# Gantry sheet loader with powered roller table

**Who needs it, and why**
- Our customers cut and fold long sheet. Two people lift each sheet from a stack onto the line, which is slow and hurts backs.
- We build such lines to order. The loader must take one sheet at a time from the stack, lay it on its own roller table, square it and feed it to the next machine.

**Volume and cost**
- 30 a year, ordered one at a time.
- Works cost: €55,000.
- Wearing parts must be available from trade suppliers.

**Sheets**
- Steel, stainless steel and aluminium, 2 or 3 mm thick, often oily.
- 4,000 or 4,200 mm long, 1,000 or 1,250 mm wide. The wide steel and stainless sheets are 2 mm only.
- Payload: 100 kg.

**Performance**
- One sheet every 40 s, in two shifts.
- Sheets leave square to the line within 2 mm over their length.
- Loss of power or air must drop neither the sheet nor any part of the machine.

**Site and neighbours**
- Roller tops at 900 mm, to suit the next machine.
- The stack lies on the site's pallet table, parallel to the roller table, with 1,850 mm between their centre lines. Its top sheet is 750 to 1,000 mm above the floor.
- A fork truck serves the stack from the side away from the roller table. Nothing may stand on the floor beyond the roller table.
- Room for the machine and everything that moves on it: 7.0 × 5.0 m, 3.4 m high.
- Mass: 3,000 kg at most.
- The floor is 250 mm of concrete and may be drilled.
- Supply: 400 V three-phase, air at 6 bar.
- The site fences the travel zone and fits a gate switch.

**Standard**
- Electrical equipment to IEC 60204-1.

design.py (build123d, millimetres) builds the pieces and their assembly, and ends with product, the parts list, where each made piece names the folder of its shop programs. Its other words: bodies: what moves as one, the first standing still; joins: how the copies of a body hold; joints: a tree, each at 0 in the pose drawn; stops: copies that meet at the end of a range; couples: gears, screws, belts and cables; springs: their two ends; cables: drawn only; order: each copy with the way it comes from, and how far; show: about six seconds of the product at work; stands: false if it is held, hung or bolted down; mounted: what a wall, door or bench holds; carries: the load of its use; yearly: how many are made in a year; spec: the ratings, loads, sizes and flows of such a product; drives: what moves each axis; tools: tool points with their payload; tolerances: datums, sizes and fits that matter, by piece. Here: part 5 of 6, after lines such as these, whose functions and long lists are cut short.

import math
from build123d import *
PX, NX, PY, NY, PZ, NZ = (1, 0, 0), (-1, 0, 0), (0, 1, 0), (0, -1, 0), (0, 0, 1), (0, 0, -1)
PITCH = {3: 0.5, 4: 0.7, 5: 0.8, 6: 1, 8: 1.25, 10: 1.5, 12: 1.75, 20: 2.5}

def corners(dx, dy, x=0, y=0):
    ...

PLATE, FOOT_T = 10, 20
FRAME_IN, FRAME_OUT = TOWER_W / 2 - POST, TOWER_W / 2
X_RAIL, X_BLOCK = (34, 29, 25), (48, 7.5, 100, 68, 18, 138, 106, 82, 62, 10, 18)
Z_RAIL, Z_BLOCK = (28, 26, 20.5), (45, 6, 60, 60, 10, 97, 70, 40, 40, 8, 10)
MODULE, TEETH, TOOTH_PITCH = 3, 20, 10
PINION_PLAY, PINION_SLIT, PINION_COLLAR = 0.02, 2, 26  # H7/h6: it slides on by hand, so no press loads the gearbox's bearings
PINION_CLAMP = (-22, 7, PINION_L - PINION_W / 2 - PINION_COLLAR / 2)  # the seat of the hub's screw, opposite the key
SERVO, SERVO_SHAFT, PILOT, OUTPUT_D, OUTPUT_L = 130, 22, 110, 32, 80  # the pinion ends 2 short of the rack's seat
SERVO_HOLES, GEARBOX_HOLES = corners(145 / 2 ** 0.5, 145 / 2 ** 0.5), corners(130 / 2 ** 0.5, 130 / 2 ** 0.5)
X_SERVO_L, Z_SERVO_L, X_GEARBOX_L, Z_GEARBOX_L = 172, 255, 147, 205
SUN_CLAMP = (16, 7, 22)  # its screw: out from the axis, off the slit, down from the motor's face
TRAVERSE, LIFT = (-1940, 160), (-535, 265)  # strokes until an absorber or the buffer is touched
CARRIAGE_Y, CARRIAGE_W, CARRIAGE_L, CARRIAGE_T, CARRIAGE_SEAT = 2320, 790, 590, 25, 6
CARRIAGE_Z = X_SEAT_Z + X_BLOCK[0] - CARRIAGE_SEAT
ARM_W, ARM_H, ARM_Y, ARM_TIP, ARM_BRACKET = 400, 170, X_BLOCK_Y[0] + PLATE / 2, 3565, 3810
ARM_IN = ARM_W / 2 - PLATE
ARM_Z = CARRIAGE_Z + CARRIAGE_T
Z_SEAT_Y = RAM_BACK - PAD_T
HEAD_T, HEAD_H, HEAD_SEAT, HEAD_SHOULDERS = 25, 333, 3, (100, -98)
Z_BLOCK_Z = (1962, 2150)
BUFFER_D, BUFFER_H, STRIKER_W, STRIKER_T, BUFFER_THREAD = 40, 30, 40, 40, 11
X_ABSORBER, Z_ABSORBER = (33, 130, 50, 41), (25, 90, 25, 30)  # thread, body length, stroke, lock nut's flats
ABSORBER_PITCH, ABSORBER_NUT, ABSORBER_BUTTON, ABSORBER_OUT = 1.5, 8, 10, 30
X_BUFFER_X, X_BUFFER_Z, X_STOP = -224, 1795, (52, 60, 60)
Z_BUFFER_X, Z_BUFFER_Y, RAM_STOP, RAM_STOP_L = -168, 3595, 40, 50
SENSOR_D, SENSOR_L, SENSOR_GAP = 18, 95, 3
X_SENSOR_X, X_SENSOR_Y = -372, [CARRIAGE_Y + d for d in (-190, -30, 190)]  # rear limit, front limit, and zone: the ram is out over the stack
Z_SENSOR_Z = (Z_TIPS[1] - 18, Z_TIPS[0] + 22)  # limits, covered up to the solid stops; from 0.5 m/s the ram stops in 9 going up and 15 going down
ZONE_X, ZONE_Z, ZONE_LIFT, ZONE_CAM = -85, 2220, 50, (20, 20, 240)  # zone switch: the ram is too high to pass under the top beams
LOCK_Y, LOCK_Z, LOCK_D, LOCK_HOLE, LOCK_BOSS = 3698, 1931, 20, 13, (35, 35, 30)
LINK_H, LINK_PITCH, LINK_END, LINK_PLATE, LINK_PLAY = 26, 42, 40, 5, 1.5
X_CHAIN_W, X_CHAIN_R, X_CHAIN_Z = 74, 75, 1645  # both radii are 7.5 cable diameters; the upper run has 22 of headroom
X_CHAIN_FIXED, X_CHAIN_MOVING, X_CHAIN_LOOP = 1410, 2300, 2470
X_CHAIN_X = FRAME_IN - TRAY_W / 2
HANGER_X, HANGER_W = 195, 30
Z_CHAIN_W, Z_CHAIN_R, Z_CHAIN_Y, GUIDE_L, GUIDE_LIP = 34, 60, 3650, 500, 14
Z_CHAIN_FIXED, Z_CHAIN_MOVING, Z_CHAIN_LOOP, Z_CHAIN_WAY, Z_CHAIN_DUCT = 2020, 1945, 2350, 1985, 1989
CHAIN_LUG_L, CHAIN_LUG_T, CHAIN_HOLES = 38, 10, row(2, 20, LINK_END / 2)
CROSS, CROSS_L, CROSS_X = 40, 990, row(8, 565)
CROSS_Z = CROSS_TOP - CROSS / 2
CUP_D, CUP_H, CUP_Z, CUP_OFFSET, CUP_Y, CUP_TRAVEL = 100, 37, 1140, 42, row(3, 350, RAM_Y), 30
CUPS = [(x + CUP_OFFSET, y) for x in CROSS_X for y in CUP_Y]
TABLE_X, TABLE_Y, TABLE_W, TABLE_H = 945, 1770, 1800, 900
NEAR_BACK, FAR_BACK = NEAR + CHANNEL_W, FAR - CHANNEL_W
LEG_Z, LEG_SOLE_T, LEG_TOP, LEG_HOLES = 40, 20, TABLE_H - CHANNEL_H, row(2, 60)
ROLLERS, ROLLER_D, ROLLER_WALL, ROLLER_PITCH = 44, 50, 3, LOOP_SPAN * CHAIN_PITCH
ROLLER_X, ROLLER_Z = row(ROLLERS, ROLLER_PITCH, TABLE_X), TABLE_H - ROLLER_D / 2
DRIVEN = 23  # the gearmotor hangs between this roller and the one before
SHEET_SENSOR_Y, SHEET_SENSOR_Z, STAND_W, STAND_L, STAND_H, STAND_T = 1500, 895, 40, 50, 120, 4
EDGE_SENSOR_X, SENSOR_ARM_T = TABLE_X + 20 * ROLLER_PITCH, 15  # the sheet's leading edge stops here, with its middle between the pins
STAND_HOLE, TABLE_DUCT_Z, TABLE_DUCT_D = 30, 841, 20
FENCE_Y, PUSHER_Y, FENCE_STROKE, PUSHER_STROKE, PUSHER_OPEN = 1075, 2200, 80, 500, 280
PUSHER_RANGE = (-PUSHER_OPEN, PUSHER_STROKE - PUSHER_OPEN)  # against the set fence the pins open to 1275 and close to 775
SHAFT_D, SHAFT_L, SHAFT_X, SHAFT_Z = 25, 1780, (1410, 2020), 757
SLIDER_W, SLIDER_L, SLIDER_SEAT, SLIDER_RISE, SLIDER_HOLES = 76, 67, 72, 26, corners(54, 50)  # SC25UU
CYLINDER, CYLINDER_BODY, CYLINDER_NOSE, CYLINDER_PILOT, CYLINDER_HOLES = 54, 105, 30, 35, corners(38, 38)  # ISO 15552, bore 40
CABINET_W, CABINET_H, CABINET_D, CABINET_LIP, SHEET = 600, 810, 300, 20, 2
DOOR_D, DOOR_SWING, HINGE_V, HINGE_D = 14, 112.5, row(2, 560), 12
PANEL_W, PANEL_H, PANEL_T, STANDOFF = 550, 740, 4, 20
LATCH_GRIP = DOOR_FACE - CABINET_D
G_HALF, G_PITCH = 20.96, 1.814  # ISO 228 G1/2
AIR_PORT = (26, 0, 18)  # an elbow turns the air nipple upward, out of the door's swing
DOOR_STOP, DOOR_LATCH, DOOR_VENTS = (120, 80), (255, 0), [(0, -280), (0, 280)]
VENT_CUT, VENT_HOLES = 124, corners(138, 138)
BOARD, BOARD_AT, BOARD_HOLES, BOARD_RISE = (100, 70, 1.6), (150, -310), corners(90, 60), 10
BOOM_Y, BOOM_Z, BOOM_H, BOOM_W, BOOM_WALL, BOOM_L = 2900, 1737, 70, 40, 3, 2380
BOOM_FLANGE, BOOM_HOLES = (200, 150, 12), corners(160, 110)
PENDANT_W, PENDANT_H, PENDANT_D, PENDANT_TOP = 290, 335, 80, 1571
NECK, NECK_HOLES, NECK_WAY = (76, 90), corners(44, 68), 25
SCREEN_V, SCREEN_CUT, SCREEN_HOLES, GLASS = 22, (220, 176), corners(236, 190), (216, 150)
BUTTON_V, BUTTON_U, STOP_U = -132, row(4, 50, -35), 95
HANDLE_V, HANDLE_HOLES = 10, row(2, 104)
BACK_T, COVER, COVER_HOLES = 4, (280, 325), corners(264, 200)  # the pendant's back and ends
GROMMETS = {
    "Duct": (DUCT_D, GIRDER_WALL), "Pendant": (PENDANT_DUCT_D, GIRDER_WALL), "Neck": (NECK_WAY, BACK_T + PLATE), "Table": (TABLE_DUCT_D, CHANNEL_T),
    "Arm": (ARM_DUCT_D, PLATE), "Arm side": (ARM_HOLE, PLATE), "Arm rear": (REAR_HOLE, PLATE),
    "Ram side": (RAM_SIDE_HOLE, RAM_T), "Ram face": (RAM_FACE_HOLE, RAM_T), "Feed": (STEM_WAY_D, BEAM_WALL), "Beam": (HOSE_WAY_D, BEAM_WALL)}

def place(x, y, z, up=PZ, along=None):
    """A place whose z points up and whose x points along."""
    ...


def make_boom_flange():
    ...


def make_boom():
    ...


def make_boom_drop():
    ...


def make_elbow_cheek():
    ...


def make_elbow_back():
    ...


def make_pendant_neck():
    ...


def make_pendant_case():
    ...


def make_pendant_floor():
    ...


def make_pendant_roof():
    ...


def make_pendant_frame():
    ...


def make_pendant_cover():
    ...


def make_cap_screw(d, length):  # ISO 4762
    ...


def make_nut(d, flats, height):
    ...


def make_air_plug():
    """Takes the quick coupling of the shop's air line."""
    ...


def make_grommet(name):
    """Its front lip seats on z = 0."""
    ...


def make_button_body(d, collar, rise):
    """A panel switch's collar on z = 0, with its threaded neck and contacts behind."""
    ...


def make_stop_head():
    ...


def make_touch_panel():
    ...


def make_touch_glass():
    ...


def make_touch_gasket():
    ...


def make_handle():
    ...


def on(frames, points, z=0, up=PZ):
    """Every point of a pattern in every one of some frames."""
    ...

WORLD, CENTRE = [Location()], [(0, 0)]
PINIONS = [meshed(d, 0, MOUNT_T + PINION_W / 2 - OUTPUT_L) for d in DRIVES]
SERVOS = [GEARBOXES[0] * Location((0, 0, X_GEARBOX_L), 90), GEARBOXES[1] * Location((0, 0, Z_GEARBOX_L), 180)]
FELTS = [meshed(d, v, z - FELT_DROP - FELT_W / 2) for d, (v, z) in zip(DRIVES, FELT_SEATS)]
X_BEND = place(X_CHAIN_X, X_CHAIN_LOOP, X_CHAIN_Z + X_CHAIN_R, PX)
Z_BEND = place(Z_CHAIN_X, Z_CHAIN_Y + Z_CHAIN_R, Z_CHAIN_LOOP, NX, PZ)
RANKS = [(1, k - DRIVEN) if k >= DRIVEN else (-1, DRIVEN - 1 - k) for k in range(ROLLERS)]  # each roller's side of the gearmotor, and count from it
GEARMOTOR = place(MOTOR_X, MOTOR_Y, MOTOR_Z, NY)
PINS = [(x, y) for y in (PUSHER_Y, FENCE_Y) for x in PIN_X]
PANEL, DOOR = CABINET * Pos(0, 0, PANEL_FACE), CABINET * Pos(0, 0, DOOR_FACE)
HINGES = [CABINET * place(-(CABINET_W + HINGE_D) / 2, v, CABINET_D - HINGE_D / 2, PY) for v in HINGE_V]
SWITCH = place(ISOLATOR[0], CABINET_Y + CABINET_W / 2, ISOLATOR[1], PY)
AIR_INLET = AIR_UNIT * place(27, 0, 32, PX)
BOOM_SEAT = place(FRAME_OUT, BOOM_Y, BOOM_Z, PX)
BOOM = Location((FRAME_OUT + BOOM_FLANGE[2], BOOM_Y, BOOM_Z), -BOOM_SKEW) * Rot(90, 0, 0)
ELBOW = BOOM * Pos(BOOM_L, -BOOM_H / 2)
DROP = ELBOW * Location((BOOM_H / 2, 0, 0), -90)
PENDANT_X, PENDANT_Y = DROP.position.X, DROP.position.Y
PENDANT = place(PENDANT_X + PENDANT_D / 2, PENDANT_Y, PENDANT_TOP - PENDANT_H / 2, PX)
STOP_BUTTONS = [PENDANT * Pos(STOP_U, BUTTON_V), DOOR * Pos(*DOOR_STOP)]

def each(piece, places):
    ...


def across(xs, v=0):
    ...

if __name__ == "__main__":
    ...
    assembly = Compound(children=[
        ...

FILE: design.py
        AIR_INLET * place(*AIR_PORT, PX) * make_air_plug(),  # Air plug-1

        BOOM_SEAT * make_boom_flange(),  # Boom flange-1
        *each(make_cap_screw(8, 20), on([BOOM_SEAT], BOOM_HOLES, BOOM_FLANGE[2])),  # Boom screw
        BOOM * make_boom(),  # Boom-1
        *each(make_elbow_cheek(), [ELBOW * Pos(0, 0, z) for z in (BOOM_W / 2 - BOOM_WALL, -BOOM_W / 2)]),  # Elbow cheek
        ELBOW * make_elbow_back(),  # Elbow back-1
        DROP * make_boom_drop(),  # Boom drop-1
        Pos(PENDANT_X, PENDANT_Y, PENDANT_TOP) * make_pendant_neck(),  # Pendant neck-1
        *each(make_cap_screw(6, 12), on([Pos(PENDANT_X, PENDANT_Y)], NECK_HOLES, PENDANT_TOP - BACK_T, NZ)),  # Neck screw
        place(PENDANT_X, PENDANT_Y, PENDANT_TOP - BACK_T, NZ) * make_grommet("Neck"),  # Neck grommet-1
        PENDANT * make_pendant_case(),  # Pendant case-1
        Pos(PENDANT_X, PENDANT_Y, PENDANT_TOP - BACK_T) * make_pendant_roof(),  # Pendant roof-1
        Pos(PENDANT_X, PENDANT_Y, PENDANT_TOP - PENDANT_H) * make_pendant_floor(),  # Pendant floor-1
        PENDANT * Pos(0, 0, -PENDANT_D - BACK_T) * make_pendant_frame(),  # Pendant frame-1
        PENDANT * Pos(0, 0, -PENDANT_D - BACK_T - SHEET) * make_pendant_cover(),  # Pendant cover-1
        *each(make_cap_screw(4, 8), on([PENDANT], COVER_HOLES, -PENDANT_D - BACK_T - SHEET, NZ)),  # Cover screw
        PENDANT * Pos(0, SCREEN_V) * make_touch_panel(),  # Touch panel-1
        PENDANT * Pos(0, SCREEN_V, 6) * make_touch_gasket(),  # Touch gasket-1
        PENDANT * Pos(0, SCREEN_V, 7) * make_touch_glass(),  # Touch glass-1
        *each(make_cap_screw(4, 8), on([PENDANT * Pos(0, SCREEN_V)], SCREEN_HOLES, -SHEET, NZ)),  # Touch panel screw
        *each(make_button_body(16, 22, 9), on([PENDANT], across(BUTTON_U[:3], BUTTON_V))),  # Push button
        PENDANT * Pos(BUTTON_U[3], BUTTON_V) * make_button_body(16, 22, 9),  # Mode switch-1
        *each(make_nut(16, 19, 4), on([PENDANT], across(BUTTON_U, BUTTON_V), -SHEET, NZ)),  # Push button nut
        *each(make_button_body(22, 29.5, 11), STOP_BUTTONS),  # Stop button
        *each(make_stop_head(), on(STOP_BUTTONS, CENTRE, 11)),  # Stop button head
        *each(make_nut(22, 27, 5), on(STOP_BUTTONS + [DOOR * Pos(*DOOR_LATCH), SWITCH], CENTRE, -SHEET, NZ)),  # Panel nut
        PENDANT * place(-PENDANT_W / 2, HANDLE_V, -PENDANT_D / 2, NX) * make_handle(),  # Handle-1
        *each(make_cap_screw(5, 12), on([PENDANT], [(SHEET - PENDANT_W / 2, HANDLE_V + v) for v in HANDLE_HOLES], -PENDANT_D / 2, PX)),  # Handle screw
    ])


# ---- Parts list

BLUE, PALE, ZINC, BLACK = "#5b87ab paint", "#dcdcd6 paint", "zinc steel", "black plastic"
S235, DC01, FREE_CUTTING = "mild steel S235", "steel DC01", "free-cutting steel 11SMnPb30"


def made(names, material=S235, finish=BLUE):
    return {n: {"folder": n.lower().replace(" ", "_"), "material": material, "finish": finish} for n in names.split(", ")}


def standard(names, size, finish=ZINC):
    return {n: {"bought": size, "finish": finish} for n in names.split(", ")}


def unit(name, material, finish, grams, *threads):
    return {"bought": name, "material": material, "finish": finish, "grams": grams, "threads": [t for group in threads for t in group]}


def thread(d, depth, points=CENTRE, z=0, up=PZ, pitch=None, male=False):
    starts = [Vector((*p, z)[:3]) for p in points]
    return [{"male": male, "d": d, "pitch": pitch or PITCH[d], "from": list(p), "to": list(p - Vector(up) * depth)} for p in starts]


def stud(d, length, z=0, pitch=None):
    return thread(d, length, z=z, pitch=pitch, male=True)


def servo_drive(axis, servo, gearbox, length, grams):
    return {
        f"{axis} servo": unit(servo, "aluminium", "#cc0a14 paint", grams[0]), f"{axis} stator": unit(servo, "electrical steel", "copper", grams[1]),
        f"{axis} rotor": unit(servo, "steel", "steel", grams[2]), f"{axis} rotor bearing": unit(servo, "bearing steel", "ground steel", 130),
        f"{axis} encoder": unit(servo, "pa6", "black plastic", 90),
        f"{axis} gearbox": unit(gearbox, "steel", "#d6d5cf paint", grams[3], thread(8, 12, GEARBOX_HOLES, up=NZ), thread(8, 18, SERVO_HOLES, length)),
        f"{axis} planet carrier": unit(gearbox, "steel", "ground steel", grams[4], thread(10, 22, z=0.3 - OUTPUT_L, up=NZ)),
        f"{axis} sun shaft": unit(gearbox, "steel", "ground steel", 650, thread(6, 14, [(SUN_CLAMP[0], -1, length - SUN_CLAMP[2])], up=PY)),
        f"{axis} output bearing": unit(gearbox, "bearing steel", "ground steel", 270)}


X_GUIDE, Z_GUIDE = "profile rail and carriage 35, long flanged, 3040 long, 60.2 kN", "profile rail and carriage 30, standard, 1160 long, 38.7 kN"
RACK_SET = "helical rack and pinion set, module 3, 20 teeth, hardened and ground, with felt oiling pinion"
X_SERVO = "AC servo motor 130, 400 V 2 kW 5.5 A, 6.4 N m, 3000 rpm, 17-bit absolute encoder"
Z_SERVO = "AC servo motor 130, 400 V 3 kW 8 A, 9.5 N m, 3000 rpm, 17-bit absolute encoder, 24 V spring brake 16 N m"
HELICAL_MOTOR = "helical gear motor 400 V 0.75 kW 1.9 A, 15:1, 93 rpm, 70 N m"
PUSHER, FENCE = (f"ISO air cylinder 40 x {stroke}, cushioned, with flow controls and two reed switches, 754 N at 6 bar" for stroke in (PUSHER_STROKE, FENCE_STROKE))
STOP, STOP_BOX = "compact emergency stop button for a 22 hole, head 40, 2 NC", "emergency stop station 68 x 60, 40 mm head, 2 NC"
TOUCH, SIGNAL = "touch panel 10 inch, 24 V 10 W", "signal lamp on a pole, LED, green, 24 V 2 W"
X_CHAIN, Z_CHAIN = (f"energy chain {w - 8} x 19 inside, radius {r}, with steel end links and tie combs" for w, r in ((X_CHAIN_W, X_CHAIN_R), (Z_CHAIN_W, Z_CHAIN_R)))
HINGE, LATCH = "weld-on lift-off flag hinge 12 x 60", "quarter-turn cabinet latch 22 mm for a square key 8, cam 36"


def absorber(axis, size, joules, grams):
    d, length, stroke, _ = size
    name = f"hydraulic safety shock absorber M{d} x {ABSORBER_PITCH}, stroke {stroke}, {joules} J"
    return {f"{axis} absorber": unit(name, "steel", "blackened steel", grams[0], stud(d, length, pitch=ABSORBER_PITCH)), f"{axis} plunger": unit(name, "steel", "chrome", grams[1]),
            f"{axis} absorber nut": unit(f"thin nut M{d} x {ABSORBER_PITCH}", "steel", "blackened steel", grams[2], thread(d, ABSORBER_NUT, z=ABSORBER_NUT, pitch=ABSORBER_PITCH))}


def link_threads(length, side=1, offset=0):
    return thread(5, LINK_PLATE, [(x - length, side * LINK_H / 2, offset) for x in CHAIN_HOLES], up=(0, side, 0))


def cylinder_threads(stroke):
    return thread(6, 16, CYLINDER_HOLES) + thread(6, 16, CYLINDER_HOLES, -CYLINDER_BODY - stroke, NZ)


PIECES = {
    **made("Foot plate, Runner, Runner end, Foot gusset, Foot cover, Post, Cabinet post, Cross rung, Side rung, Lower brace, Upper brace"),
    **made("Near top beam, Far top beam, Top beam cap, Top tie, X drive pad, X rail pad, X stop, Rear cam, Front cam, Chain tray, Cable shelf"),
    **made("Carriage plate, Arm rear plate, Arm rib, Arm near side, Arm far side, Arm floor, Arm top, Arm foot, Head plate"),
    **made("X striker, Z striker, Absorber post, Lock boss, Chain hanger, Chain guide, Chain lug, Jack block, Gearbox plate"),
    **made("Ram foot, Ram face, Ram near side, Ram far side, Ram cap, Z drive pad, Z rail pad, Zone cam"),
    **made("Suction beam, Suction beam cap, Beam flange, Clamp pad, Clamp strap, Cross arm"),
    **made("Leg, Leg sole, Leg cap, Long tie, Valve tie, Pillar tie, Cross tie, Near side rail, Far side rail, Motor plate, Motor cheek"),
    **made("Cable rest, Sensor stand, Sensor arm, Side stop pad, Side stop plate, Side stop, Pusher bar, Fence bar, Rod lug"),
    **made("Boom flange, Boom, Elbow cheek, Elbow back, Boom drop, Pendant neck"),
    **made("Left guard, Chain guard, Right guard, Left pan, Middle pan, Right pan, Drive guard, Upper drive cover, Lower drive cover", DC01),
    **made("X datum strip, Z datum strip", finish="ground steel"),
    **made("Ram stop, Cylinder yoke, Nut bar, Mounting panel", finish=ZINC),
    **made("Roller tube, Roller hub, Head shim", "stainless steel 304", "stainless steel"),
    **made("Pinion washer, Felt axle, Cup stem, Shaft pillar, Pin post, Alignment pin", FREE_CUTTING, ZINC),
    **made("Roller axle", "steel C45", "steel"),
    **made("Guide shaft", "hardened shaft steel", "ground steel"),
    **made("Cup holder", "aluminium 6061-T6", "anodised aluminium"),
    **made("Cup spring", "stainless steel 304", "stainless steel"),
    **made("Cabinet shell, Cabinet floor, Cabinet roof, Cabinet frame, Cabinet door, Door end, Pendant case, Pendant cover", DC01, PALE),
    **made("Pendant roof, Pendant floor, Pendant frame", finish=PALE),
    **made("Relay board", "FR4", "green plastic"),
    **standard("Vent screw, DIN rail screw, Cover screw, Drive cover screw, Touch panel screw", "ISO4762 M4x8"),
    **standard("Ejector screw", "ISO4762 M3x8"), **standard("Junction box screw, Valve terminal screw, Stack sensor screw, Unit screw", "ISO4762 M4x10"),
    **standard("Valve screw", "ISO4762 M4x30"), **standard("Bond screw", "ISO4762 M5x8"), **standard("Side stop back screw", "ISO4762 M5x45"),
    **standard("Felt screw, Stop station screw", "ISO4762 M5x10", "blackened steel"),
    **standard("Lubricator screw, Side stop screw, Regulator screw, Handle screw", "ISO4762 M5x12"),
    **standard("Neck screw, Latch screw, Panel screw", "ISO4762 M6x12"), **standard("Support screw, Hub screw", "ISO4762 M6x20"), **standard("Cylinder screw", "ISO4762 M6x25"),
    **standard("Support clamp screw", "ISO4762 M6x35"), **standard("Jack screw", "ISO4026 M6x30"), **standard("Jack block screw", "ISO4762 M5x25"),
    **standard("Gearbox screw, Side rail screw", "ISO4762 M8x16"), **standard("Boom screw", "ISO4762 M8x20"),
    **standard("Z block screw", "ISO4762 M8x20", "blackened steel"), **standard("Z rail screw", "ISO4762 M8x25", "blackened steel"),
    **standard("X rail screw, Rack screw, Servo screw, Ball bush screw", "ISO4762 M8x30", "blackened steel"),
    **standard("Gearmotor screw", "ISO4762 M8x35"), **standard("Clamp screw", "ISO4762 M8x60"),
    **standard("Tank screw, Pin top screw", "ISO4762 M10x16"), **standard("Head screw", "ISO4762 M10x25"), **standard("X block screw, Gearbox plate screw", "ISO4762 M10x35"),
    **standard("Pillar screw", "ISO4762 M12x25"), **standard("Flange screw", "ISO4762 M12x30"), **standard("Pin screw", "ISO4762 M12x35"),
    **standard("Arm screw, Striker screw", "ISO4762 M12x45"),
    **standard("Pan screw, Fixed link screw", "ISO7380 M5x8"), **standard("Hanger screw", "ISO7380 M5x12"), **standard("Axle screw", "ISO7380 M8x20"),
    **standard("Guard screw", "ISO7380 M5x20"), **standard("Lug screw", "ISO7380 M5x16"), **standard("Board screw", "ISO4762 M3x6"),
    **standard("Earth screw", "ISO4762 M6x16"), **standard("Earth nut", "ISO4032 M6"), "Toothed washer": unit("toothed lock washer DIN 6797 A 6.4", "steel", ZINC, 0.3),
    "Bond washer": unit("toothed lock washer DIN 6797 A 5.3", "steel", ZINC, 0.25), "Flange washer": unit("wedge lock washer pair DIN 25201, 13 x 25.4", "steel", ZINC, 9),
    **standard("Datum dowel", "ISO2338 8x16", "ground steel"),
    **standard("Pad screw", "ISO10642 M8x30"), **standard("Ram stop screw", "ISO10642 M8x50"), **standard("Pinion screw", "ISO10642 M10x25"),
    **standard("Holder screw, Sprocket screw", "ISO4026 M6x10"), **standard("Yoke screw", "ISO4026 M8x12"),
    **standard("Regulator nut", "ISO4032 M5"), **standard("Anchor nut", "ISO4032 M20"),
    **standard("Stem nut", "ISO4035 M10x1"), **standard("Rod nut", "ISO4035 M12x1.25"), **standard("Foot nut", "ISO4035 M20"),
    **standard("Gearbox plate washer, Pin washer", "ISO7089 M10"), **standard("Anchor washer", "ISO7089 M20"),
    **standard("Dowel, Head dowel, Arm dowel", "ISO2338 10x24", "ground steel"), **standard("Rack dowel", "ISO2338 8x40", "ground steel"),
    **standard("Bearing outer ring, Bearing inner ring, Pin bearing outer ring, Pin bearing inner ring", "BEARING 6003", "ground steel"),
    "Anchor": unit("bonded anchor stud M20", "steel", ZINC, 110, stud(20, 45, 45)),
    "X rail": unit(X_GUIDE, "bearing steel", "ground steel", 19200),
    "X block": unit(X_GUIDE, "bearing steel", "ground steel", 2060, thread(*X_BLOCK[9:], corners(*X_BLOCK[7:9]), X_BLOCK[0])),
    "Z rail": unit(Z_GUIDE, "bearing steel", "ground steel", 5200),
    "Z block": unit(Z_GUIDE, "bearing steel", "ground steel", 880, thread(*Z_BLOCK[9:], corners(*Z_BLOCK[7:9]), Z_BLOCK[0])),
    "Rack": unit(RACK_SET, "steel C45", "ground steel", 6600),
    "Pinion": unit(RACK_SET, "case-hardening steel 16MnCr5", "ground steel", 925, thread(6, 16, [(PINION_CLAMP[0], -PINION_SLIT / 2, PINION_CLAMP[2])], up=PY)),
    "Felt pinion": unit(RACK_SET, "felt", "#b8ab8c plastic", 25), "Felt washer": unit("large washer ISO 7093 M5", "steel", ZINC, 1.4),
    "Pinion key": unit("parallel key DIN 6885 B 10 x 8 x 56", "steel C45", "steel", 35), "Sprocket key": unit("parallel key DIN 6885 B 6 x 6 x 32", "steel C45", "steel", 9),
    **servo_drive("X", X_SERVO, "planetary gearbox 120, 10:1, 150 N m rated, 240 N m peak, taper roller output bearings, lip seal", X_GEARBOX_L, (2300, 3900, 2600, 5300, 1900)),
    **servo_drive("Z", Z_SERVO, "planetary gearbox 120, two stages, 20:1, 260 N m rated, 416 N m peak, taper roller output bearings, lip seal", Z_GEARBOX_L, (3000, 5400, 3700, 6600, 3200)),
    "Z brake": unit(Z_SERVO, "steel", "blackened steel", 1700),
    **absorber("X", X_ABSORBER, 620, (600, 80, 38)),  # the loaded carriage and its rotor bring 410 J at 1 m/s
    **absorber("Z", Z_ABSORBER, 340, (260, 42, 18)),  # the loaded ram brings 145 J at 0.5 m/s, and 82 J by its weight
    "Buffer": unit("rubber bump stop 40 x 30, stud M8 x 9", "rubber", "black rubber", 65, stud(8, 9)),
    "Door bumper": unit("rubber bump stop 20 x 40, stud M5 x 6", "rubber", "black rubber", 19, stud(5, 6)),
    "Door seal": unit("self-adhesive hollow EPDM foam seal 12 x 5, 30 N a metre", "foam", "black rubber", 16),
    "Oil fitting": unit("straight push-in fitting M5, 4 mm tube, inner hexagon", "brass", "nickel", 4, stud(5, 5)),
    "Air elbow": unit("elbow G1/2, male and female", "brass", "nickel", 190, stud(G_HALF, 10, pitch=G_PITCH), thread(G_HALF, 14, [AIR_PORT], up=PX, pitch=G_PITCH)),
    "Air plug": unit("air coupling nipple DN 7.2, G1/2", "brass", "nickel", 55, stud(G_HALF, 10, pitch=G_PITCH)),
    "Lubricator": unit("spring-driven oil lubricator 125 cm3, two outlets", "pa6", "grey plastic", 450),
    "Tank": unit("air receiver 50 l, 10 bar, on saddles, with inlet check valve, relief valve and drain cock", "steel", "#f0f0ea paint", 24000),
    "Sensor": unit("inductive proximity sensor M18 x 1, 24 V, 8 mm on all metals", "brass", "nickel", 90, stud(SENSOR_D, SENSOR_L - 10, SENSOR_L - 10, 1)),
    "Sensor nut": unit("thin nut M18 x 1", "brass", "nickel", 8, thread(SENSOR_D, 4, z=4, pitch=1)),
    "Service lock": unit("long index plunger M20 x 1.5, pin 12, with rest position", "steel", "blackened steel", 190, stud(LOCK_D, 50, pitch=1.5)),
    "Junction box": unit("sensor and valve junction box, 10 ports, 24 V", "pa6", "grey plastic", 380),
    "X chain fixed run": unit(X_CHAIN, "pa6", BLACK, 700, link_threads(X_CHAIN_LOOP - X_CHAIN_FIXED, -1, HANGER_X - X_CHAIN_X)),
    "X chain bend": unit(X_CHAIN, "pa6", BLACK, 150), "X chain moving run": unit(X_CHAIN, "pa6", BLACK, 120),
    "Z chain fixed run": unit(Z_CHAIN, "pa6", BLACK, 160, link_threads(Z_CHAIN_LOOP - Z_CHAIN_FIXED)), "Z chain bend": unit(Z_CHAIN, "pa6", BLACK, 80),
    "Z chain moving run": unit(Z_CHAIN, "pa6", BLACK, 190, link_threads(Z_CHAIN_LOOP - Z_CHAIN_MOVING)),
    "Tube plug": unit("ribbed plug for square tube 40 x 3", "ldpe", "#5b87ab plastic", 12),
    "Stem bush": unit("flanged sintered bush 10 x 14 x 24", "sintered bronze", "bronze", 14),
    "Cup": unit("bellows suction cup 100 mm, 1.5 folds, nitrile, M10 x 1 female, 265 N", "rubber NBR", "#3c3c3c rubber", 150, thread(10, 12, z=CUP_H, pitch=1)),
    "Hose elbow": unit("push-in elbow M5, 6 mm tube, fixed", "pbt", "white plastic", 7, stud(5, 4)),
    "Long elbow": unit("long push-in elbow M5, 6 mm tube, fixed", "pbt", "white plastic", 11, stud(5, 4)),
    "Stack sensor": unit("laser distance sensor, 50 to 1500 mm, 24 V 1 W", "abs", "dark grey plastic", 60),
    "Ejector": unit("vacuum ejector with filter, check valve, 24 V blow-off valve and vacuum switch, three ports", "aluminium", "#b9bcbe paint", 160),
    "Valve terminal": unit("fieldbus valve terminal, 8 x 3/2 open at rest, 8 inputs, 8 outputs, pressure switch, 24 V", "aluminium", "anodised aluminium", 1400),

    "Levelling foot": unit("steel levelling foot M20 x 80, base 56, 1500 kg", "steel", ZINC, 400, stud(20, 78, 100)),
    "Guard spacer": unit("steel distance sleeve 10 x 5.3 x 10", "steel", ZINC, 4.4),
    "Roller sprocket": unit("weld-on roller head, double sprocket 06B-1, 17 teeth, for tube 50 x 3 and bearing 6003", "stainless steel 304", "stainless steel", 310),
    "Motor sprocket": unit("double sprocket 06B-1, 17 teeth, bore 20, keyway 6", "steel C45", "steel", 430, thread(6, 10.5, [(0, 20.5, 40)], up=PY)),
    "Chain loop": unit("roller chain 06B-1, simplex, 46 pitches", "steel", "grey steel", 180),
    "Drive chain": unit("roller chain 06B-1, simplex, 96 pitches", "steel", "grey steel", 375),
    "Gearmotor": unit(HELICAL_MOTOR, "aluminium", "#5f7f9f paint", 16500), "Gearmotor shaft": unit(HELICAL_MOTOR, "steel", "steel", 2000),
    "Stop station": unit(STOP_BOX, "pc", "yellow plastic", 150), "Stop station head": unit(STOP_BOX, "pa6", "red plastic", 14),
    "Shaft support": unit("shaft support SK25", "aluminium", "aluminium", 130, thread(6, 18, [(19, 0, 54)], up=PX)),
    "Ball bush": unit("linear ball bush in a block, SC25UU, 980 N, 1570 N static", "aluminium", "aluminium", 600, thread(8, 18, SLIDER_HOLES)),
    "Pusher cylinder": unit(PUSHER, "aluminium", "anodised aluminium", 1900, cylinder_threads(PUSHER_STROKE)),
    "Pusher rod": unit(PUSHER, "chromed steel C45", "chrome", 1000, stud(12, 24, CYLINDER_NOSE + PUSHER_STROKE + 24, 1.25)),
    "Fence cylinder": unit(FENCE, "aluminium", "anodised aluminium", 755, cylinder_threads(FENCE_STROKE)),
    "Fence rod": unit(FENCE, "chromed steel C45", "chrome", 365, stud(12, 24, CYLINDER_NOSE + FENCE_STROKE + 24, 1.25)),
    "Pusher switch": unit(PUSHER, "pa6", BLACK, 3), "Fence switch": unit(FENCE, "pa6", BLACK, 3),
    "Solenoid valve": unit("solenoid air valve 5/3, two coils, spring-centred with both outlets vented, push-in ports, 24 V 3 W", "aluminium", "aluminium", 240),
    "Dump valve": unit("soft-start and dump air valve 3/2, vented at rest, with spool switch and push-in ports, 24 V 3 W", "aluminium", "aluminium", 220),
    "Hinge pin": unit(HINGE, S235, PALE, 32), "Hinge socket": unit(HINGE, S235, PALE, 19),
    "Latch body": unit(LATCH, "zinc", "chrome", 40, stud(22, 20, pitch=1.5)), "Latch cam": unit(LATCH, "steel", ZINC, 17),
    "Latch spindle": unit(LATCH, "zinc", "chrome", 44, thread(6, 14, z=-LATCH_GRIP - 2.8, up=NZ)),
    "Isolator": unit("main switch 32 A 400 V, 3-pole, lockable", "pa6", "red plastic", 160, stud(22, 14, pitch=1.5)),
    "Filter fan": unit("filter fan 120, 24 V 5 W", "abs", "light grey plastic", 420, thread(4, 8, VENT_HOLES, up=NZ)),
    "Outlet filter": unit("outlet filter 120", "abs", "light grey plastic", 130, thread(4, 8, VENT_HOLES, up=NZ)),
    "Standoff": unit("hexagon standoff M6 x 20, male and female", "steel", ZINC, 12, stud(6, 9), thread(6, 14, z=STANDOFF)),
    "X amplifier": unit("servo amplifier 400 V 2 kW, 17 A peak, safe torque off, built-in braking resistor 50 ohm 80 W", "aluminium", "dark grey plastic", 2600),
    "Z amplifier": unit("servo amplifier 400 V 3 kW, 24 A peak, safe torque off, safe brake control", "aluminium", "dark grey plastic", 3000),
    "Inverter": unit("frequency inverter 400 V 0.75 kW, 2.5 A", "aluminium", "dark grey plastic", 1300),
    "Braking resistor": unit("braking resistor 50 ohm 500 W with thermostat", "aluminium", "anodised aluminium", 900),
    "Mains filter": unit("mains filter, three-phase, 400 V 25 A", "steel", ZINC, 1400),
    "Brake module": unit("safe brake module 24 V 2 A, two monitored switches in series, with varistor", "pc", "yellow plastic", 170),
    "DIN rail": unit("top-hat rail EN 60715 35 x 7.5, 520 long", "steel", ZINC, 180),
    "PLC": unit("PLC 24 V, 32 inputs, 24 outputs, two 100 kHz pulse axes, RS-485", "pc", "light grey plastic", 850),
    "Safety relay": unit("safety relay 24 V, two channels, force-guided instant and delayed contacts, feedback loop", "pc", "yellow plastic", 350),
    "Power supply": unit("rail power supply 400 V to 24 V 240 W, 10 A", "pc", "grey plastic", 1000),
    "Contactor pair": unit("two contactors in series, 400 V 25 A, coils 24 V", "pa6", "grey plastic", 900),
    "Breaker": unit("circuit breaker 400 V C20, 4-pole", "pa6", "white plastic", 480),
    "Terminal strip": unit("rail terminal blocks 4 mm2, 48 ways, with earth terminals and 2 A fuse terminals", "pa6", "grey plastic", 520),
    "Branch breakers": unit("three circuit breakers 400 V, 3-pole, C16, C10 and C6, on a comb busbar", "pa6", "white plastic", 1080),
    "Board pillar": unit("brass pillar M3 x 10, male and female", "brass", "nickel", 2, stud(3, 4.5), thread(3, 7, z=BOARD_RISE)),
    **{f"{name} grommet": unit(f"rubber grommet for hole {d} in wall {wall}", "rubber", "black rubber", round(d * (wall + 7) / 135)) for name, (d, wall) in GROMMETS.items()},
    "Gland": unit("nylon gland M20 x 1.5 for cable 6 to 12", "pa6", "light grey plastic", 12, stud(20, 10, pitch=1.5)),
    "Mains inlet": unit("mains inlet connector 400 V 30 A, 5-pole, M20 x 1.5", "brass", "nickel", 140, stud(20, 14, pitch=1.5)),
    "Gland nut": unit("gland locknut M20 x 1.5", "brass", "nickel", 10, thread(20, 5, z=5, pitch=1.5)),
    "Lamp pole": unit(SIGNAL, "aluminium", "aluminium", 140, stud(20, 10, pitch=1.5)), "Lamp lens": unit(SIGNAL, "pc", "#3f8a66 plastic", 60),
    "Air regulator": unit("air filter regulator G1/2 with lockable shut-off, gauge and two outlets", "aluminium", "grey plastic", 650, thread(G_HALF, 14, [(27, 0, 32)], up=PX, pitch=G_PITCH)),
    "Touch panel": unit(TOUCH, "abs", "black plastic", 1000, thread(4, 7, SCREEN_HOLES, up=NZ)), "Touch glass": unit(TOUCH, "glass", "#c4d8d8 plastic", 80),
    "Touch gasket": unit(TOUCH, "foam", "black rubber", 1),
    "Push button": unit("push button 16 mm, momentary, 1 NO", "pa6", "black plastic", 14, stud(16, 14, pitch=1)),
    "Mode switch": unit("key switch 16 mm, automatic or set-up, 2 changeover contacts", "pa6", "black plastic", 20, stud(16, 14, pitch=1)),
    "Push button nut": unit("thin nut M16 x 1", "brass", "nickel", 4, thread(16, 4, z=4, pitch=1)),
    "Stop button": unit(STOP, "pa6", "grey plastic", 42, stud(22, 14, pitch=1.5)), "Stop button head": unit(STOP, "pa6", "red plastic", 14),
    "Panel nut": unit("thin nut M22 x 1.5", "brass", "nickel", 10, thread(22, 5, z=5, pitch=1.5)),
    "Handle": unit("bow handle 104, tapped M5", "pa6", "black plastic", 45, thread(5, 12, across(HANDLE_HOLES), up=NZ)),
}
PIECES["Leg sole"]["threads"] = thread(20, LEG_SOLE_T, z=LEG_SOLE_T)
PIECES["Carriage plate"]["threads"] = thread(SENSOR_D, CARRIAGE_T - CARRIAGE_SEAT, [(X_SENSOR_X, y - CARRIAGE_Y) for y in X_SENSOR_Y], CARRIAGE_T, pitch=1)
PIECES["Arm far side"]["threads"] = thread(SENSOR_D, PLATE, [(Z_BUFFER_Y - ARM_Y, z - ARM_Z) for z in Z_SENSOR_Z], PLATE, pitch=1)
PIECES["Sensor stand"]["threads"] = thread(SENSOR_D, STAND_T, [(STAND_HOLE, 0)], pitch=1)
PIECES["Sensor arm"]["threads"] = thread(SENSOR_D, SENSOR_ARM_T, [(0, SHEET_SENSOR_Y - NEAR_BACK)], SENSOR_ARM_T, pitch=1)
PIECES["Head plate"]["threads"] = thread(SENSOR_D, HEAD_T, [(ZONE_X, ZONE_Z - ARM_Z)], HEAD_T, pitch=1)
PIECES["X stop"]["threads"] = thread(X_ABSORBER[0], X_STOP[1], [(FRAME_IN + X_BUFFER_X, X_STOP[1] / 2, 0)], up=PY, pitch=ABSORBER_PITCH)
PIECES["Absorber post"]["threads"] = thread(Z_ABSORBER[0], STRIKER_T, [(ARM_IN + Z_BUFFER_X, 0)], STRIKER_T / 2, pitch=ABSORBER_PITCH)


# ---- Bodies and joins

def copies(names):
    """"Post-1, Rib-2..4" stands for Post-1, Rib-2, Rib-3 and Rib-4."""
    spans = [(name, numbers.split("..")) for name, _, numbers in (entry.rpartition("-") for entry in names.split(", "))]
    return [f"{name}-{k}" for name, ends in spans for k in range(int(ends[0]), int(ends[-1]) + 1)]


def join(some, others, how="weld"):
    return [[a, b, how] for a in copies(some) for b in copies(others)]


def paired(some, others, how="weld"):
    return [[a, b, how] for a, b in zip(copies(some), copies(others))]


ARM_NUMBERS, CUP_NUMBERS, ROLLER_NUMBERS = range(1, len(CROSS_X) + 1), range(1, len(CUPS) + 1), range(1, ROLLERS + 1)
AXES = (("X", 1, "traverse"), ("Z", 2, "lift"))
PIN_NUMBERS = range(1, len(PINS) + 1)
CUP_ELBOWS = [name for k in ARM_NUMBERS for name in (f"Hose elbow-{2 * k - 1}", f"Long elbow-{k}", f"Hose elbow-{2 * k}")]

BODIES = {
    "frame": [],
    "carriage": copies(
        "X block-1..6, X block screw-1..24, Carriage plate-1, Arm rear plate-1, Arm rib-1..4, Arm near side-1, Arm far side-1, Arm floor-1, Arm top-1, "
        "Arm foot-1..2, Arm dowel-1..2, Arm screw-1..8, Head plate-1, Head shim-1..2, Head screw-1..8, Head dowel-1..4, Jack block screw-1..4, Striker screw-1..4, "
        "X striker-1, Z striker-1, Absorber post-1, Z absorber-1, Z plunger-1, Z absorber nut-1, Lock boss-1, Buffer-1, Chain hanger-1, Chain guide-1, Jack block-1..2, Jack screw-1..2, "
        "Gearbox plate-1..2, Gearbox plate washer-1..8, Gearbox plate screw-1..8, Gearbox screw-1..8, X gearbox-1, X output bearing-1..2, Z gearbox-1, "
        "Z output bearing-1..2, X servo-1, X stator-1, X rotor bearing-1..2, X encoder-1, Z servo-1, Z stator-1, Z rotor bearing-1..2, Z brake-1, Z encoder-1, "
        "Servo screw-1..8, Felt axle-1..2, Felt washer-1..2, Felt screw-1..2, Lubricator-1, Lubricator screw-1..2, Tank-1, Tank screw-1..4, Sensor-1..6, "
        "Sensor nut-1..6, Service lock-1, Junction box-1, Junction box screw-1..2, Z block-1..4, Z block screw-1..16, "
        "Arm grommet-1..4, Arm side grommet-1..5, Arm rear grommet-1, Oil fitting-1..2, X chain moving run-1, Hanger screw-1..2, Z chain fixed run-1, Fixed link screw-3..4"),
    "ram": copies(
        "Ram foot-1, Ram face-1..2, Ram near side-1, Ram far side-1, Ram cap-1, Z drive pad-1, Z rail pad-1, Z rail-1..2, Z rail screw-1..30, Rack-3, "
        "Z datum strip-1, Datum dowel-11..14, "
        "Rack screw-15..21, Ram stop-1..2, Ram stop screw-1..4, Chain lug-1, Z chain moving run-1, Lug screw-1..2, Suction beam-1, Suction beam cap-1..2, Beam flange-1, "
        "Ram side grommet-1, Ram face grommet-1, Feed grommet-1..10, Beam grommet-1..8, Flange washer-1..8, Rack dowel-3, Zone cam-1, Stack sensor-1, Stack sensor screw-1..2, "
        "Dowel-1..2, Flange screw-1..8, Clamp pad-1..20, Clamp strap-1..16, Clamp screw-1..32, Cross arm-1..8, Tube plug-1..16, Cup holder-1..24, "
        "Holder screw-1..24, Stem bush-1..24, Cup spring-1..24, Ejector-1..8, Ejector screw-1..16, Valve terminal-1, Valve terminal screw-1..2"),
    **{f"{a} pinion": copies(f"{a} planet carrier-1, Pinion-{k}, Pinion key-{k}, Pinion washer-{k}, Pinion screw-{k}, Hub screw-{k + 2}") for a, k, _ in AXES},
    **{f"{a} rotor": copies(f"{a} rotor-1, {a} sun shaft-1, Hub screw-{k}") for a, k, _ in AXES},
    **{f"{a} chain": [f"{a} chain bend-1"] for a, _, _ in AXES},
    **{f"{a} felt": [f"Felt pinion-{k}"] for a, k, _ in AXES},
    **{f"cup {k}": copies(f"Cup stem-{k}, Cup-{k}, Stem nut-{k}, Stem nut-{k + len(CUPS)}, {CUP_ELBOWS[k - 1]}") for k in CUP_NUMBERS},
    "feed": copies("Gearmotor shaft-1, Motor sprocket-1, Sprocket key-1, Sprocket screw-1"),
    **{f"roller {k}": copies(f"Roller tube-{k}, Roller hub-{k}, Roller sprocket-{k}, Bearing outer ring-{k}, Bearing outer ring-{k + ROLLERS}") for k in ROLLER_NUMBERS},
    "pusher": copies("Pusher bar-1, Rod lug-1, Pusher rod-1, Rod nut-1, Rod nut-3, Ball bush-1..4, Ball bush screw-1..16, Pin post-1..3, Pin screw-1..3, "
                     "Pin bearing inner ring-1..3, Pin bearing inner ring-7..9, Pin washer-1..3, Pin top screw-1..3"),
    "fence": copies("Fence bar-1, Rod lug-2, Fence rod-1, Rod nut-2, Rod nut-4, Ball bush-5..8, Ball bush screw-17..32, Pin post-4..6, Pin screw-4..6, "
                    "Pin bearing inner ring-4..6, Pin bearing inner ring-10..12, Pin washer-4..6, Pin top screw-4..6"),
    **{f"pin {k}": copies(f"Alignment pin-{k}, Pin bearing outer ring-{k}, Pin bearing outer ring-{k + len(PINS)}") for k in PIN_NUMBERS},
    "door": copies("Cabinet door-1, Door end-1..2, Cabinet frame-2, Door seal-1, Hinge socket-1..2, Latch body-1, Filter fan-1, Outlet filter-1, Vent screw-1..8, "
                   "Stop button-2, Stop button head-2, Panel nut-2..3, Earth screw-2, Toothed washer-2, Earth nut-2"),
    "latch": copies("Latch spindle-1, Latch cam-1, Latch screw-1"),
}

# Welds are MIG, and TIG on sheet and stainless steel. Screws on carriage, ram, slides and drives are set with medium threadlocker.
JOINS = [
    *join("Runner-1", "Foot plate-1..3, Runner end-1, Runner end-3, Foot gusset-1..4, Post-1..2, Lower brace-1"),
    *join("Runner-2", "Foot plate-4..6, Runner end-2, Runner end-4, Foot gusset-5..8, Cabinet post-1..2, Lower brace-2"),
    *paired("Foot gusset-1..8, Runner end-1..4", "Foot plate-1..2, Foot plate-2..5, Foot plate-5..6, Foot plate-1, Foot plate-4, Foot plate-3, Foot plate-6"),
    *join("Runner-1..2", "Cross rung-1, Cross rung-5, Cross rung-9"),
    *paired("Foot cover-1..6, Foot cover-1..6", "Runner end-1, Foot gusset-2, Foot gusset-4, Runner end-2, Foot gusset-6, Foot gusset-8, "
            "Foot gusset-1, Foot gusset-3, Runner end-3, Foot gusset-5, Foot gusset-7, Runner end-4"),
    *join("Post-1, Cabinet post-1", "Cross rung-2..4"), *join("Post-2, Cabinet post-2", "Cross rung-6..8"),
    *join("Post-1..2", "Side rung-1..3, Near top beam-1"), *join("Cabinet post-1..2", "Side rung-4..6, Far top beam-1"),
    *join("Post-2", "Lower brace-1, Upper brace-1"), *join("Cabinet post-2", "Lower brace-2, Upper brace-2"),
    *join("Near top beam-1", "Upper brace-1, Top beam cap-1, Top beam cap-3, Top tie-1, Chain tray-1, Cable shelf-1"),
    *join("Far top beam-1", "Upper brace-2, Top beam cap-2, Top beam cap-4, Top tie-1, X stop-1..2, Rear cam-1, Front cam-1, Cable shelf-1"),
    *join("Carriage plate-1", "Chain hanger-1"), *paired("Arm dowel-1..2", "Arm foot-1..2", "press"), *join("Head dowel-1..4", "Head plate-1", "press"),
    *paired("X drive pad-1, X rail pad-1", "Near top beam-1, Far top beam-1", "glue"),
    *join("Rack dowel-1..2", "X drive pad-1", "press"), *join("Rack dowel-3", "Z drive pad-1", "press"),
    *join("Datum dowel-1..10", "X drive pad-1, X datum strip-1", "press"), *join("Datum dowel-11..14", "Z drive pad-1, Z datum strip-1", "press"),
    *paired("Pinion-1..2", "X planet carrier-1, Z planet carrier-1", "clamp"),
    *join("Arm near side-1, Arm far side-1", "Arm rear plate-1, Arm floor-1, Arm top-1, Arm foot-1..2"),
    *join("Arm near side-1", "Arm rib-1..2"), *join("Arm far side-1", "Arm rib-3..4, Z striker-1, Absorber post-1, Lock boss-1, Chain guide-1"),
    *join("Arm top-1", "Arm rear plate-1"),
    *join("Ram face-1..2", "Ram foot-1, Ram near side-1, Ram far side-1, Ram cap-1"), *join("Ram foot-1", "Ram near side-1, Ram far side-1"),
    *join("Ram face-1", "Z drive pad-1, Z rail pad-1, Zone cam-1"), *join("Ram far side-1", "Chain lug-1"),
    *join("Suction beam-1", "Suction beam cap-1..2, Beam flange-1, Clamp pad-1..20"), *join("Dowel-1..2", "Beam flange-1", "press"),
    *paired("X rotor-1, Z rotor-1", "X sun shaft-1, Z sun shaft-1", "clamp"),
    *paired("Stem bush-1..24", "Cup holder-1..24", "press"), *paired("Tube plug-1..16", "Cross arm-1..8, Cross arm-1..8", "press"),
    *paired("Leg sole-1..6, Leg cap-1..6", "Leg-1..6, Leg-1..6"),
    *paired("Cross tie-1..6, Cross tie-1..6", "Leg-1..3, Leg-1..3, Leg-4..6, Leg-4..6"),
    *join("Long tie-1", "Leg-1..2"), *join("Valve tie-1", "Leg-2..3"), *join("Long tie-2", "Leg-4..5"), *join("Pillar tie-1", "Leg-5..6"),
    *join("Motor plate-1", "Motor cheek-1..2"), *paired("Motor cheek-1..2, Drive guard-1", "Leg-5, Pillar tie-1, Pillar tie-1"), *join("Cross tie-5", "Sensor stand-1"),
    *paired("Side stop-1, Rod lug-1..2", "Side stop plate-1, Pusher bar-1, Fence bar-1"), *join("Near side rail-1", "Side stop pad-1, Cable rest-1..9, Sensor arm-1"),
    *paired("Roller hub-1..44, Roller sprocket-1..44", "Roller tube-1..44, Roller tube-1..44"),
    *paired("Bearing outer ring-1..88", "Roller hub-1..44, Roller sprocket-1..44", "press"),
    *paired("Pin bearing outer ring-1..12", "Alignment pin-1..6, Alignment pin-1..6", "press"),
    *paired("Shaft support-1..4", "Guide shaft-1..2, Guide shaft-1..2", "clamp"),
    *join("Cabinet shell-1", "Cabinet floor-1, Cabinet roof-1, Hinge pin-1..2"), *join("Cabinet frame-1", "Cabinet shell-1, Cabinet floor-1, Cabinet roof-1"),
    *join("Cabinet door-1", "Door end-1..2, Hinge socket-1..2"), *join("Cabinet frame-2", "Cabinet door-1, Door end-1..2"), *join("Door seal-1", "Cabinet frame-2", "glue"),
    *join("PLC-1, Safety relay-1, Power supply-1, Contactor pair-1, Breaker-1", "DIN rail-1", "snap"), *join("Terminal strip-1, Branch breakers-1", "DIN rail-2", "snap"),
    *join("Touch gasket-1", "Touch panel-1, Touch glass-1", "glue"),
    *join("Boom-1, Boom drop-1", "Elbow cheek-1..2, Elbow back-1"), *join("Elbow back-1", "Elbow cheek-1..2"),
    *paired("Boom-1, Boom drop-1, Pendant case-1", "Boom flange-1, Pendant neck-1, Pendant frame-1"), *join("Pendant case-1, Pendant frame-1", "Pendant roof-1, Pendant floor-1"),
]


# ---- Motion

def joint(name, kind, base, frame, axis=None, span=None, moves=None, **more):
    return {"name": name, "type": kind, "on": base, "moves": moves or name, "at": list(frame.position), "axis": list(axis or frame.z_axis.direction),
            **({"range": list(span)} if span else {}), **more}


JOINTS = [
    # The lift has its whole range over the stack; elsewhere the two zone switches stop both servos if it rises past ZONE_LIFT, 45 short of the chain tray
    joint("traverse", "slide", "frame", Pos(0, CARRIAGE_Y, CARRIAGE_Z), PY, TRAVERSE, "carriage"),
    joint("lift", "slide", "carriage", Pos(0, Z_SEAT_Y, sum(Z_BLOCK_Z) / 2), PZ, LIFT, "ram"),
    *[joint(f"{a} {part}", "hinge", "carriage", frames[k - 1]) for a, k, _ in AXES for part, frames in (("pinion", PINIONS), ("rotor", SERVOS), ("felt", FELTS))],
    joint("X chain", "slide", "frame", X_BEND, PY, [end / 2 for end in TRAVERSE], lifts_off=True),
    joint("Z chain", "slide", "carriage", Z_BEND, PZ, [end / 2 for end in LIFT]),
    *[joint(f"cup {k}", "slide", "ram", Pos(x, y, CROSS_Z), PZ, (0, CUP_TRAVEL)) for k, (x, y) in zip(CUP_NUMBERS, CUPS)],
    joint("feed", "hinge", "frame", GEARMOTOR, PY),
    *[joint(f"roller {k}", "hinge", "frame", Pos(x, TABLE_Y, ROLLER_Z), PY) for k, x in zip(ROLLER_NUMBERS, ROLLER_X)],
    joint("pusher", "slide", "frame", Pos(SHAFT_X[1], PUSHER_Y, SHAFT_Z), NY, PUSHER_RANGE),
    joint("fence", "slide", "frame", Pos(SHAFT_X[0], FENCE_Y, SHAFT_Z), PY, (0, FENCE_STROKE)),
    *[joint(f"pin {k}", "hinge", "pusher" if y == PUSHER_Y else "fence", Pos(x, y, TABLE_H)) for k, (x, y) in zip(PIN_NUMBERS, PINS)],
    joint("door", "hinge", "frame", HINGES[0], NZ, (0, 110), after={"latch": 90}, holds_by="hand", lifts_off=True),
    joint("latch", "hinge", "door", DOOR * Pos(*DOOR_LATCH), span=(0, 90), holds_by=["Latch body-1", "Latch spindle-1"]),  # by its own spring washer
]

STOPS = [
    *[{"joint": "traverse", "at": end, "between": ["X striker-1", f"X plunger-{k}"]} for k, end in enumerate(TRAVERSE, 1)],
    *[{"joint": "lift", "at": end, "between": [cushion, f"Ram stop-{k}"]} for k, end, cushion in zip((1, 2), LIFT, ("Z plunger-1", "Buffer-1"))],
    *[{"joint": f"cup {k}", "at": end, "between": [f"{part}-{k}", f"Stem bush-{k}"]} for k in CUP_NUMBERS for end, part in ((0, "Stem nut"), (CUP_TRAVEL, "Cup stem"))],
    *[{"joint": name.lower(), "at": end, "between": [f"{name} rod-1", f"{name} cylinder-1"]} for name, span in (("Pusher", PUSHER_RANGE), ("Fence", (0, FENCE_STROKE))) for end in span],
    {"joint": "door", "at": DOOR_SWING, "between": ["Cabinet door-1", "Door bumper-1"]},
]

TURN_PER_MM = 360 / (TEETH * TOOTH_PITCH)
COUPLES = [
    *[{"follows": f"{a} {part}", "drive": slide, "ratio": (-1) ** k * TURN_PER_MM, "between": [f"{wheel}-{k}", f"Rack-{k + 1}"]}
      for a, k, slide in AXES for part, wheel in (("pinion", "Pinion"), ("felt", "Felt pinion"))],
    *[{"follows": f"{a} rotor", "drive": f"{a} pinion", "ratio": ratio, "between": [f"{a} sun shaft-1", f"{a} planet carrier-1"], "unit": True} for a, ratio in (("X", 10), ("Z", 20))],
    *[{"follows": f"{a} chain", "drive": slide, "ratio": 0.5, "cable": True} for a, _, slide in AXES],
    *[{"follows": f"roller {DRIVEN + k}", "drive": "feed", "ratio": 1, "between": [f"Roller sprocket-{DRIVEN + k}", "Motor sprocket-1"], "belt": f"Drive chain-{k + 1}"} for k in (0, 1)],
    *[{"follows": f"roller {k}", "drive": f"roller {k - s}", "ratio": 1, "between": [f"Roller sprocket-{k}", f"Roller sprocket-{k - s}"], "belt": f"Chain loop-{k - 1 - s}"}
      for j, s, k in sorted((j, s, k) for k, (s, j) in zip(ROLLER_NUMBERS, RANKS) if j)],
]


# ---- Order of assembly

def first(names):
    return {"put": copies(names)}


def put(names, way=PZ, travel=60):
    return {"put": names if isinstance(names, list) else copies(names), "from": list(way), "travel": travel}


def steer(names, *moves):
    return {"put": names if isinstance(names, list) else copies(names), "path": [list(move) for move in moves]}


def group(name, *steps):
    return {"group": name, "steps": list(steps)}


def drive_steps(a, k, up, inside):
    down, four = [-c for c in up], f"{4 * k - 3}..{4 * k}"
    return [
        group(f"{a} gearing", first(f"{a} gearbox-1, {a} planet carrier-1, {a} sun shaft-1, {a} output bearing-1..2"), put(f"Gearbox plate-{k}", down, 100),
              put(f"Gearbox screw-{four}", down), put(f"Pinion key-{k}", PINIONS[k - 1].x_axis.direction), put(f"Pinion-{k}", down), put(f"Pinion washer-{k}", down), put(f"Pinion screw-{k}", down),
              put(f"Hub screw-{k + 2}", PINIONS[k - 1].y_axis.direction)),
        steer([f"@{a} gearing"], (-8, 0, 0), [120 * c for c in up], (0, 0, 300)),
        put(f"Gearbox plate washer-{four}", up), put(f"Gearbox plate screw-{four}", up), put(f"Jack screw-{k}", NX, 120),
        put(f"{a} servo-1, {a} stator-1, {a} rotor-1, {a} rotor bearing-1..2, {inside}", up, 80), put(f"Servo screw-{four}", up), put(f"Hub screw-{k}", Vector(up).cross(Vector(PX)), 100)]


def slide_steps(name, k, yoke_side):
    """A pin bar is built on the bench, with its rollers and its cylinder."""
    three, lower = f"{3 * k - 2}..{3 * k}", f"{3 * k + 4}..{3 * k + 6}"
    return [
        group(f"{name} cylinder", first(f"{name} cylinder-1, {name} rod-1, {name} switch-1..2"), put(f"Cylinder yoke-{k}", yoke_side, 320),
              put(f"Cylinder screw-{4 * k - 3}..{4 * k}", yoke_side)),
        group(f"{name} rollers", first(f"Alignment pin-{three}"), *[put(f"Pin bearing outer ring-{n}, Pin bearing inner ring-{n}", NZ) for n in (three, lower)]),
        group(f"{name} slide", first(f"{name} bar-1"), put(f"Rod lug-{k}", NZ), put(f"Ball bush-{4 * k - 3}..{4 * k}", NZ), put(f"Ball bush screw-{16 * k - 15}..{16 * k}, Pin post-{three}"),
              put(f"Pin screw-{three}", NZ), put([f"@{name} rollers"]), put(f"Pin washer-{three}"), put(f"Pin top screw-{three}"),
              steer([f"@{name} cylinder"], (0, -30, 0), (0, 0, -120)), put(f"Rod nut-{k}", PY, 20), put(f"Rod nut-{k + 2}", PY, 20)),
        put([f"@{name} slide"], PZ, 200)]


TABLE_STEPS = [
    first("Leg-1..6"), put("Leg sole-1..6", NZ), put("Leg cap-1..6"), put("Cross tie-1..6", PX, 150), put("Long tie-1, Valve tie-1", NY), put("Long tie-2, Pillar tie-1", PY),
    put("Motor cheek-1..2", NY), put("Drive guard-1", NY, 120), put("Motor plate-1", NY), put("Sensor stand-1"), put("Foot nut-1..6", NZ), put("Levelling foot-1..6", NZ, 100),
    put("Shaft pillar-1..4"), put("Pillar screw-1..4", NZ, 150), put("Shaft support-1..4"), put("Support screw-1..8"),
    *slide_steps("Pusher", 1, PY), *slide_steps("Fence", 2, NY),
    put("Guide shaft-1..2", NY, 1800), put("Support clamp screw-1..4", NX), put("Yoke screw-1..4"),
    put("Dump valve-1, Solenoid valve-1..2, Junction box-2", PY), put("Valve screw-1..6, Junction box screw-3..4", PY), put("Sensor-7"), put("Sensor nut-7"),
    group("gearmotor", first("Gearmotor-1, Gearmotor shaft-1"), put("Sprocket key-1", NX), put("Motor sprocket-1", PY), put("Sprocket screw-1", NZ)),
    put(["@gearmotor"], NY, 100), put("Nut bar-1..2", NZ, 250), put("Gearmotor screw-1..4", NY, 500),
    group("rollers", first("Roller tube-1..44"), put("Roller hub-1..44", NY), put("Roller sprocket-1..44", PY), put("Roller axle-1..44", PY, 1800),
          put("Bearing outer ring-1..44, Bearing inner ring-1..44", NY, 80), put("Bearing outer ring-45..88, Bearing inner ring-45..88", PY, 80)),
    put("Near side rail-1, Far side rail-1"), put("Side rail screw-1..12", PZ, 120), put("Side stop pad-1", NY), put("Cable rest-1..9, Sensor arm-1", PY),
    put("Table grommet-1..4", NY), put("Table grommet-5", PY), put("Sensor-8"), put("Sensor nut-8", PZ, 70),
    group("side stop", first("Side stop plate-1"), put("Side stop-1", NY)), put(["@side stop"], NY), put("Side stop screw-1", NY), put("Side stop back screw-1", PY),
    steer("Left pan-1, Middle pan-1, Right pan-1", (0, 0, -5), (0, -100, 0), (0, 0, 200)), put("Pan screw-1..12", NZ),
    put(["@rollers"]), put("Axle screw-1..44", NY), put("Axle screw-45..88", PY),
    {"put": copies("Chain loop-1..42, Drive chain-1..2"), "in_place": "threaded"},  # each is closed by its connecting link
    put("Upper drive cover-1, Lower drive cover-1", PY), put("Drive cover screw-1..2"), put("Drive cover screw-3..4", NZ),
    put("Guard spacer-1..9"), put("Left guard-1, Chain guard-1, Right guard-1"), put("Guard screw-1..9"), put("Stop station-1, Stop station head-1", PY), put("Stop station screw-1..2", PY),
]

ORDER = [
    first("Foot plate-1..6"), put("Runner-1..2"), put("Runner end-1..2", NY), put("Runner end-3..4", PY), put("Foot gusset-1..8", PZ, 220), put("Foot cover-1..6", PZ, 220),
    put("Cross rung-1, Cross rung-5, Cross rung-9", PZ, 150), put("Post-1..2, Cabinet post-1..2"), put("Cross rung-2..4", NY, 150), put("Cross rung-6..8", PY, 150),
    put("Side rung-1..3, Lower brace-1, Upper brace-1", PX, 150), put("Side rung-4..6, Lower brace-2, Upper brace-2", NX, 150),
    put("Near top beam-1, Far top beam-1"), put("Top tie-1", PZ, 250), put("Top beam cap-1..2", NY), put("Top beam cap-3..4", PY),
    put("Chain tray-1, Cable shelf-1", PZ, 250), put("X stop-1..2", PX), put("Rear cam-1, Front cam-1", NX),
    put("Anchor-1..6"), put("Anchor washer-1..6"), put("Anchor nut-1..6"), put("X drive pad-1, X rail pad-1"), put("Pad screw-1..38"), put("X datum strip-1"), put("Datum dowel-1..10"),
    put("Duct grommet-1..3, Pendant grommet-1, Pendant grommet-4", PX), put("Duct grommet-4..6, Pendant grommet-2..3", NX),
    put("X rail-1..2"), put("X rail screw-1..76"), put("Rack-1"), put("Rack-2"), put("Rack screw-1..14"), put("Rack dowel-1..2"),
    put("X absorber-1, X plunger-1", PY, 120), put("X absorber nut-1", PY, 100), put("X absorber-2, X plunger-2", NY, 120), put("X absorber nut-2", NY, 100),
    put("X block-1..2", PY, 1100), put("X block-3..4", PY, 900), put("X block-5..6", PY, 700),
    put("X chain fixed run-1, X chain bend-1, X chain moving run-1", PY, 1700), put("Fixed link screw-1..2", NZ),
    group("arm", first("Arm near side-1, Arm far side-1"), put("Arm floor-1, Arm foot-1..2", NZ), put("Arm rear plate-1", NY), put("Arm top-1", PZ, 200), put("Arm rib-1..4", PZ, 200),
          put("Z striker-1, Absorber post-1, Lock boss-1, Chain guide-1", PX), put("Arm dowel-1..2, Buffer-1", NZ), put("Z absorber-1, Z plunger-1", PZ, 80), put("Z absorber nut-1", PZ, 80),
          put("Arm grommet-1..3, Arm side grommet-1"), put("Arm grommet-4, Arm side grommet-2..5", NX), put("Arm rear grommet-1", NY)),
    group("carriage", first("Carriage plate-1"), put("Chain hanger-1", NZ), put("X striker-1", NZ), put("Striker screw-1..4, Jack block-1"), put("Jack block screw-1..2"),
          put(["@arm"]), put("Arm screw-1..8", NZ), put("Sensor-1..3", NZ), put("Sensor nut-1..3", NZ, 80),
          put("Felt axle-1", NZ), put("Felt pinion-1", NZ), put("Felt washer-1", NZ), put("Felt screw-1", NZ), put("Oil fitting-1")),
    put(["@carriage"], PZ, 250), put("X block screw-1..24"), steer("Hanger screw-1..2", (0, 0, -60), (-150, 0, 0), (0, 0, -200)),
    group("head", first("Head plate-1"), put("Felt axle-2", PY), put("Felt pinion-2", PY), put("Felt washer-2", PY), put("Felt screw-2", PY)),
    group("ram", first("Ram foot-1"), put("Ram near side-1, Ram far side-1"), put("Ram face-1", NY), put("Ram face-2", PY), put("Ram cap-1"),
          put("Z drive pad-1, Z rail pad-1, Zone cam-1", NY), put("Chain lug-1", NX), put("Z datum strip-1", NY), put("Datum dowel-11..14", NY),
          put("Z rail-1..2, Rack-3", NY), put("Z rail screw-1..30, Rack screw-15..21, Rack dowel-3", NY),
          put("Z block-1..2", PZ, 900), put("Z block-3..4", PZ, 700), put("Ram stop-2, Ram side grommet-1", NX), put("Ram stop screw-3..4", NX), put("Ram face grommet-1", PY),
          steer(["@head"], (-1.5, 0, 0), (0, -4, 0), (-10, 0, 0), (0, -100, 0)), put("Z block screw-1..16", NY)),
    steer(["@ram"], (0, 0, -360), (0, 400, 0)), put("Head shim-1..2", PZ, 350), put("Head screw-1..4", PX), put("Head screw-5..8", NX),
    put("Head dowel-1..2", PX), put("Head dowel-3..4", NX), steer("Oil fitting-2", (0, -150, 0), (0, 0, -400)),
    put("Sensor-4..5, Ram stop-1", NX), put("Sensor nut-4..5, Ram stop screw-1..2", NX, 100),
    put("Sensor-6", NY, 80), put("Sensor nut-6", NY), put("Jack block-2", NY), put("Jack block screw-3..4", NY),
    *drive_steps("X", 1, PZ, "X encoder-1"), *drive_steps("Z", 2, NY, "Z brake-1, Z encoder-1"),
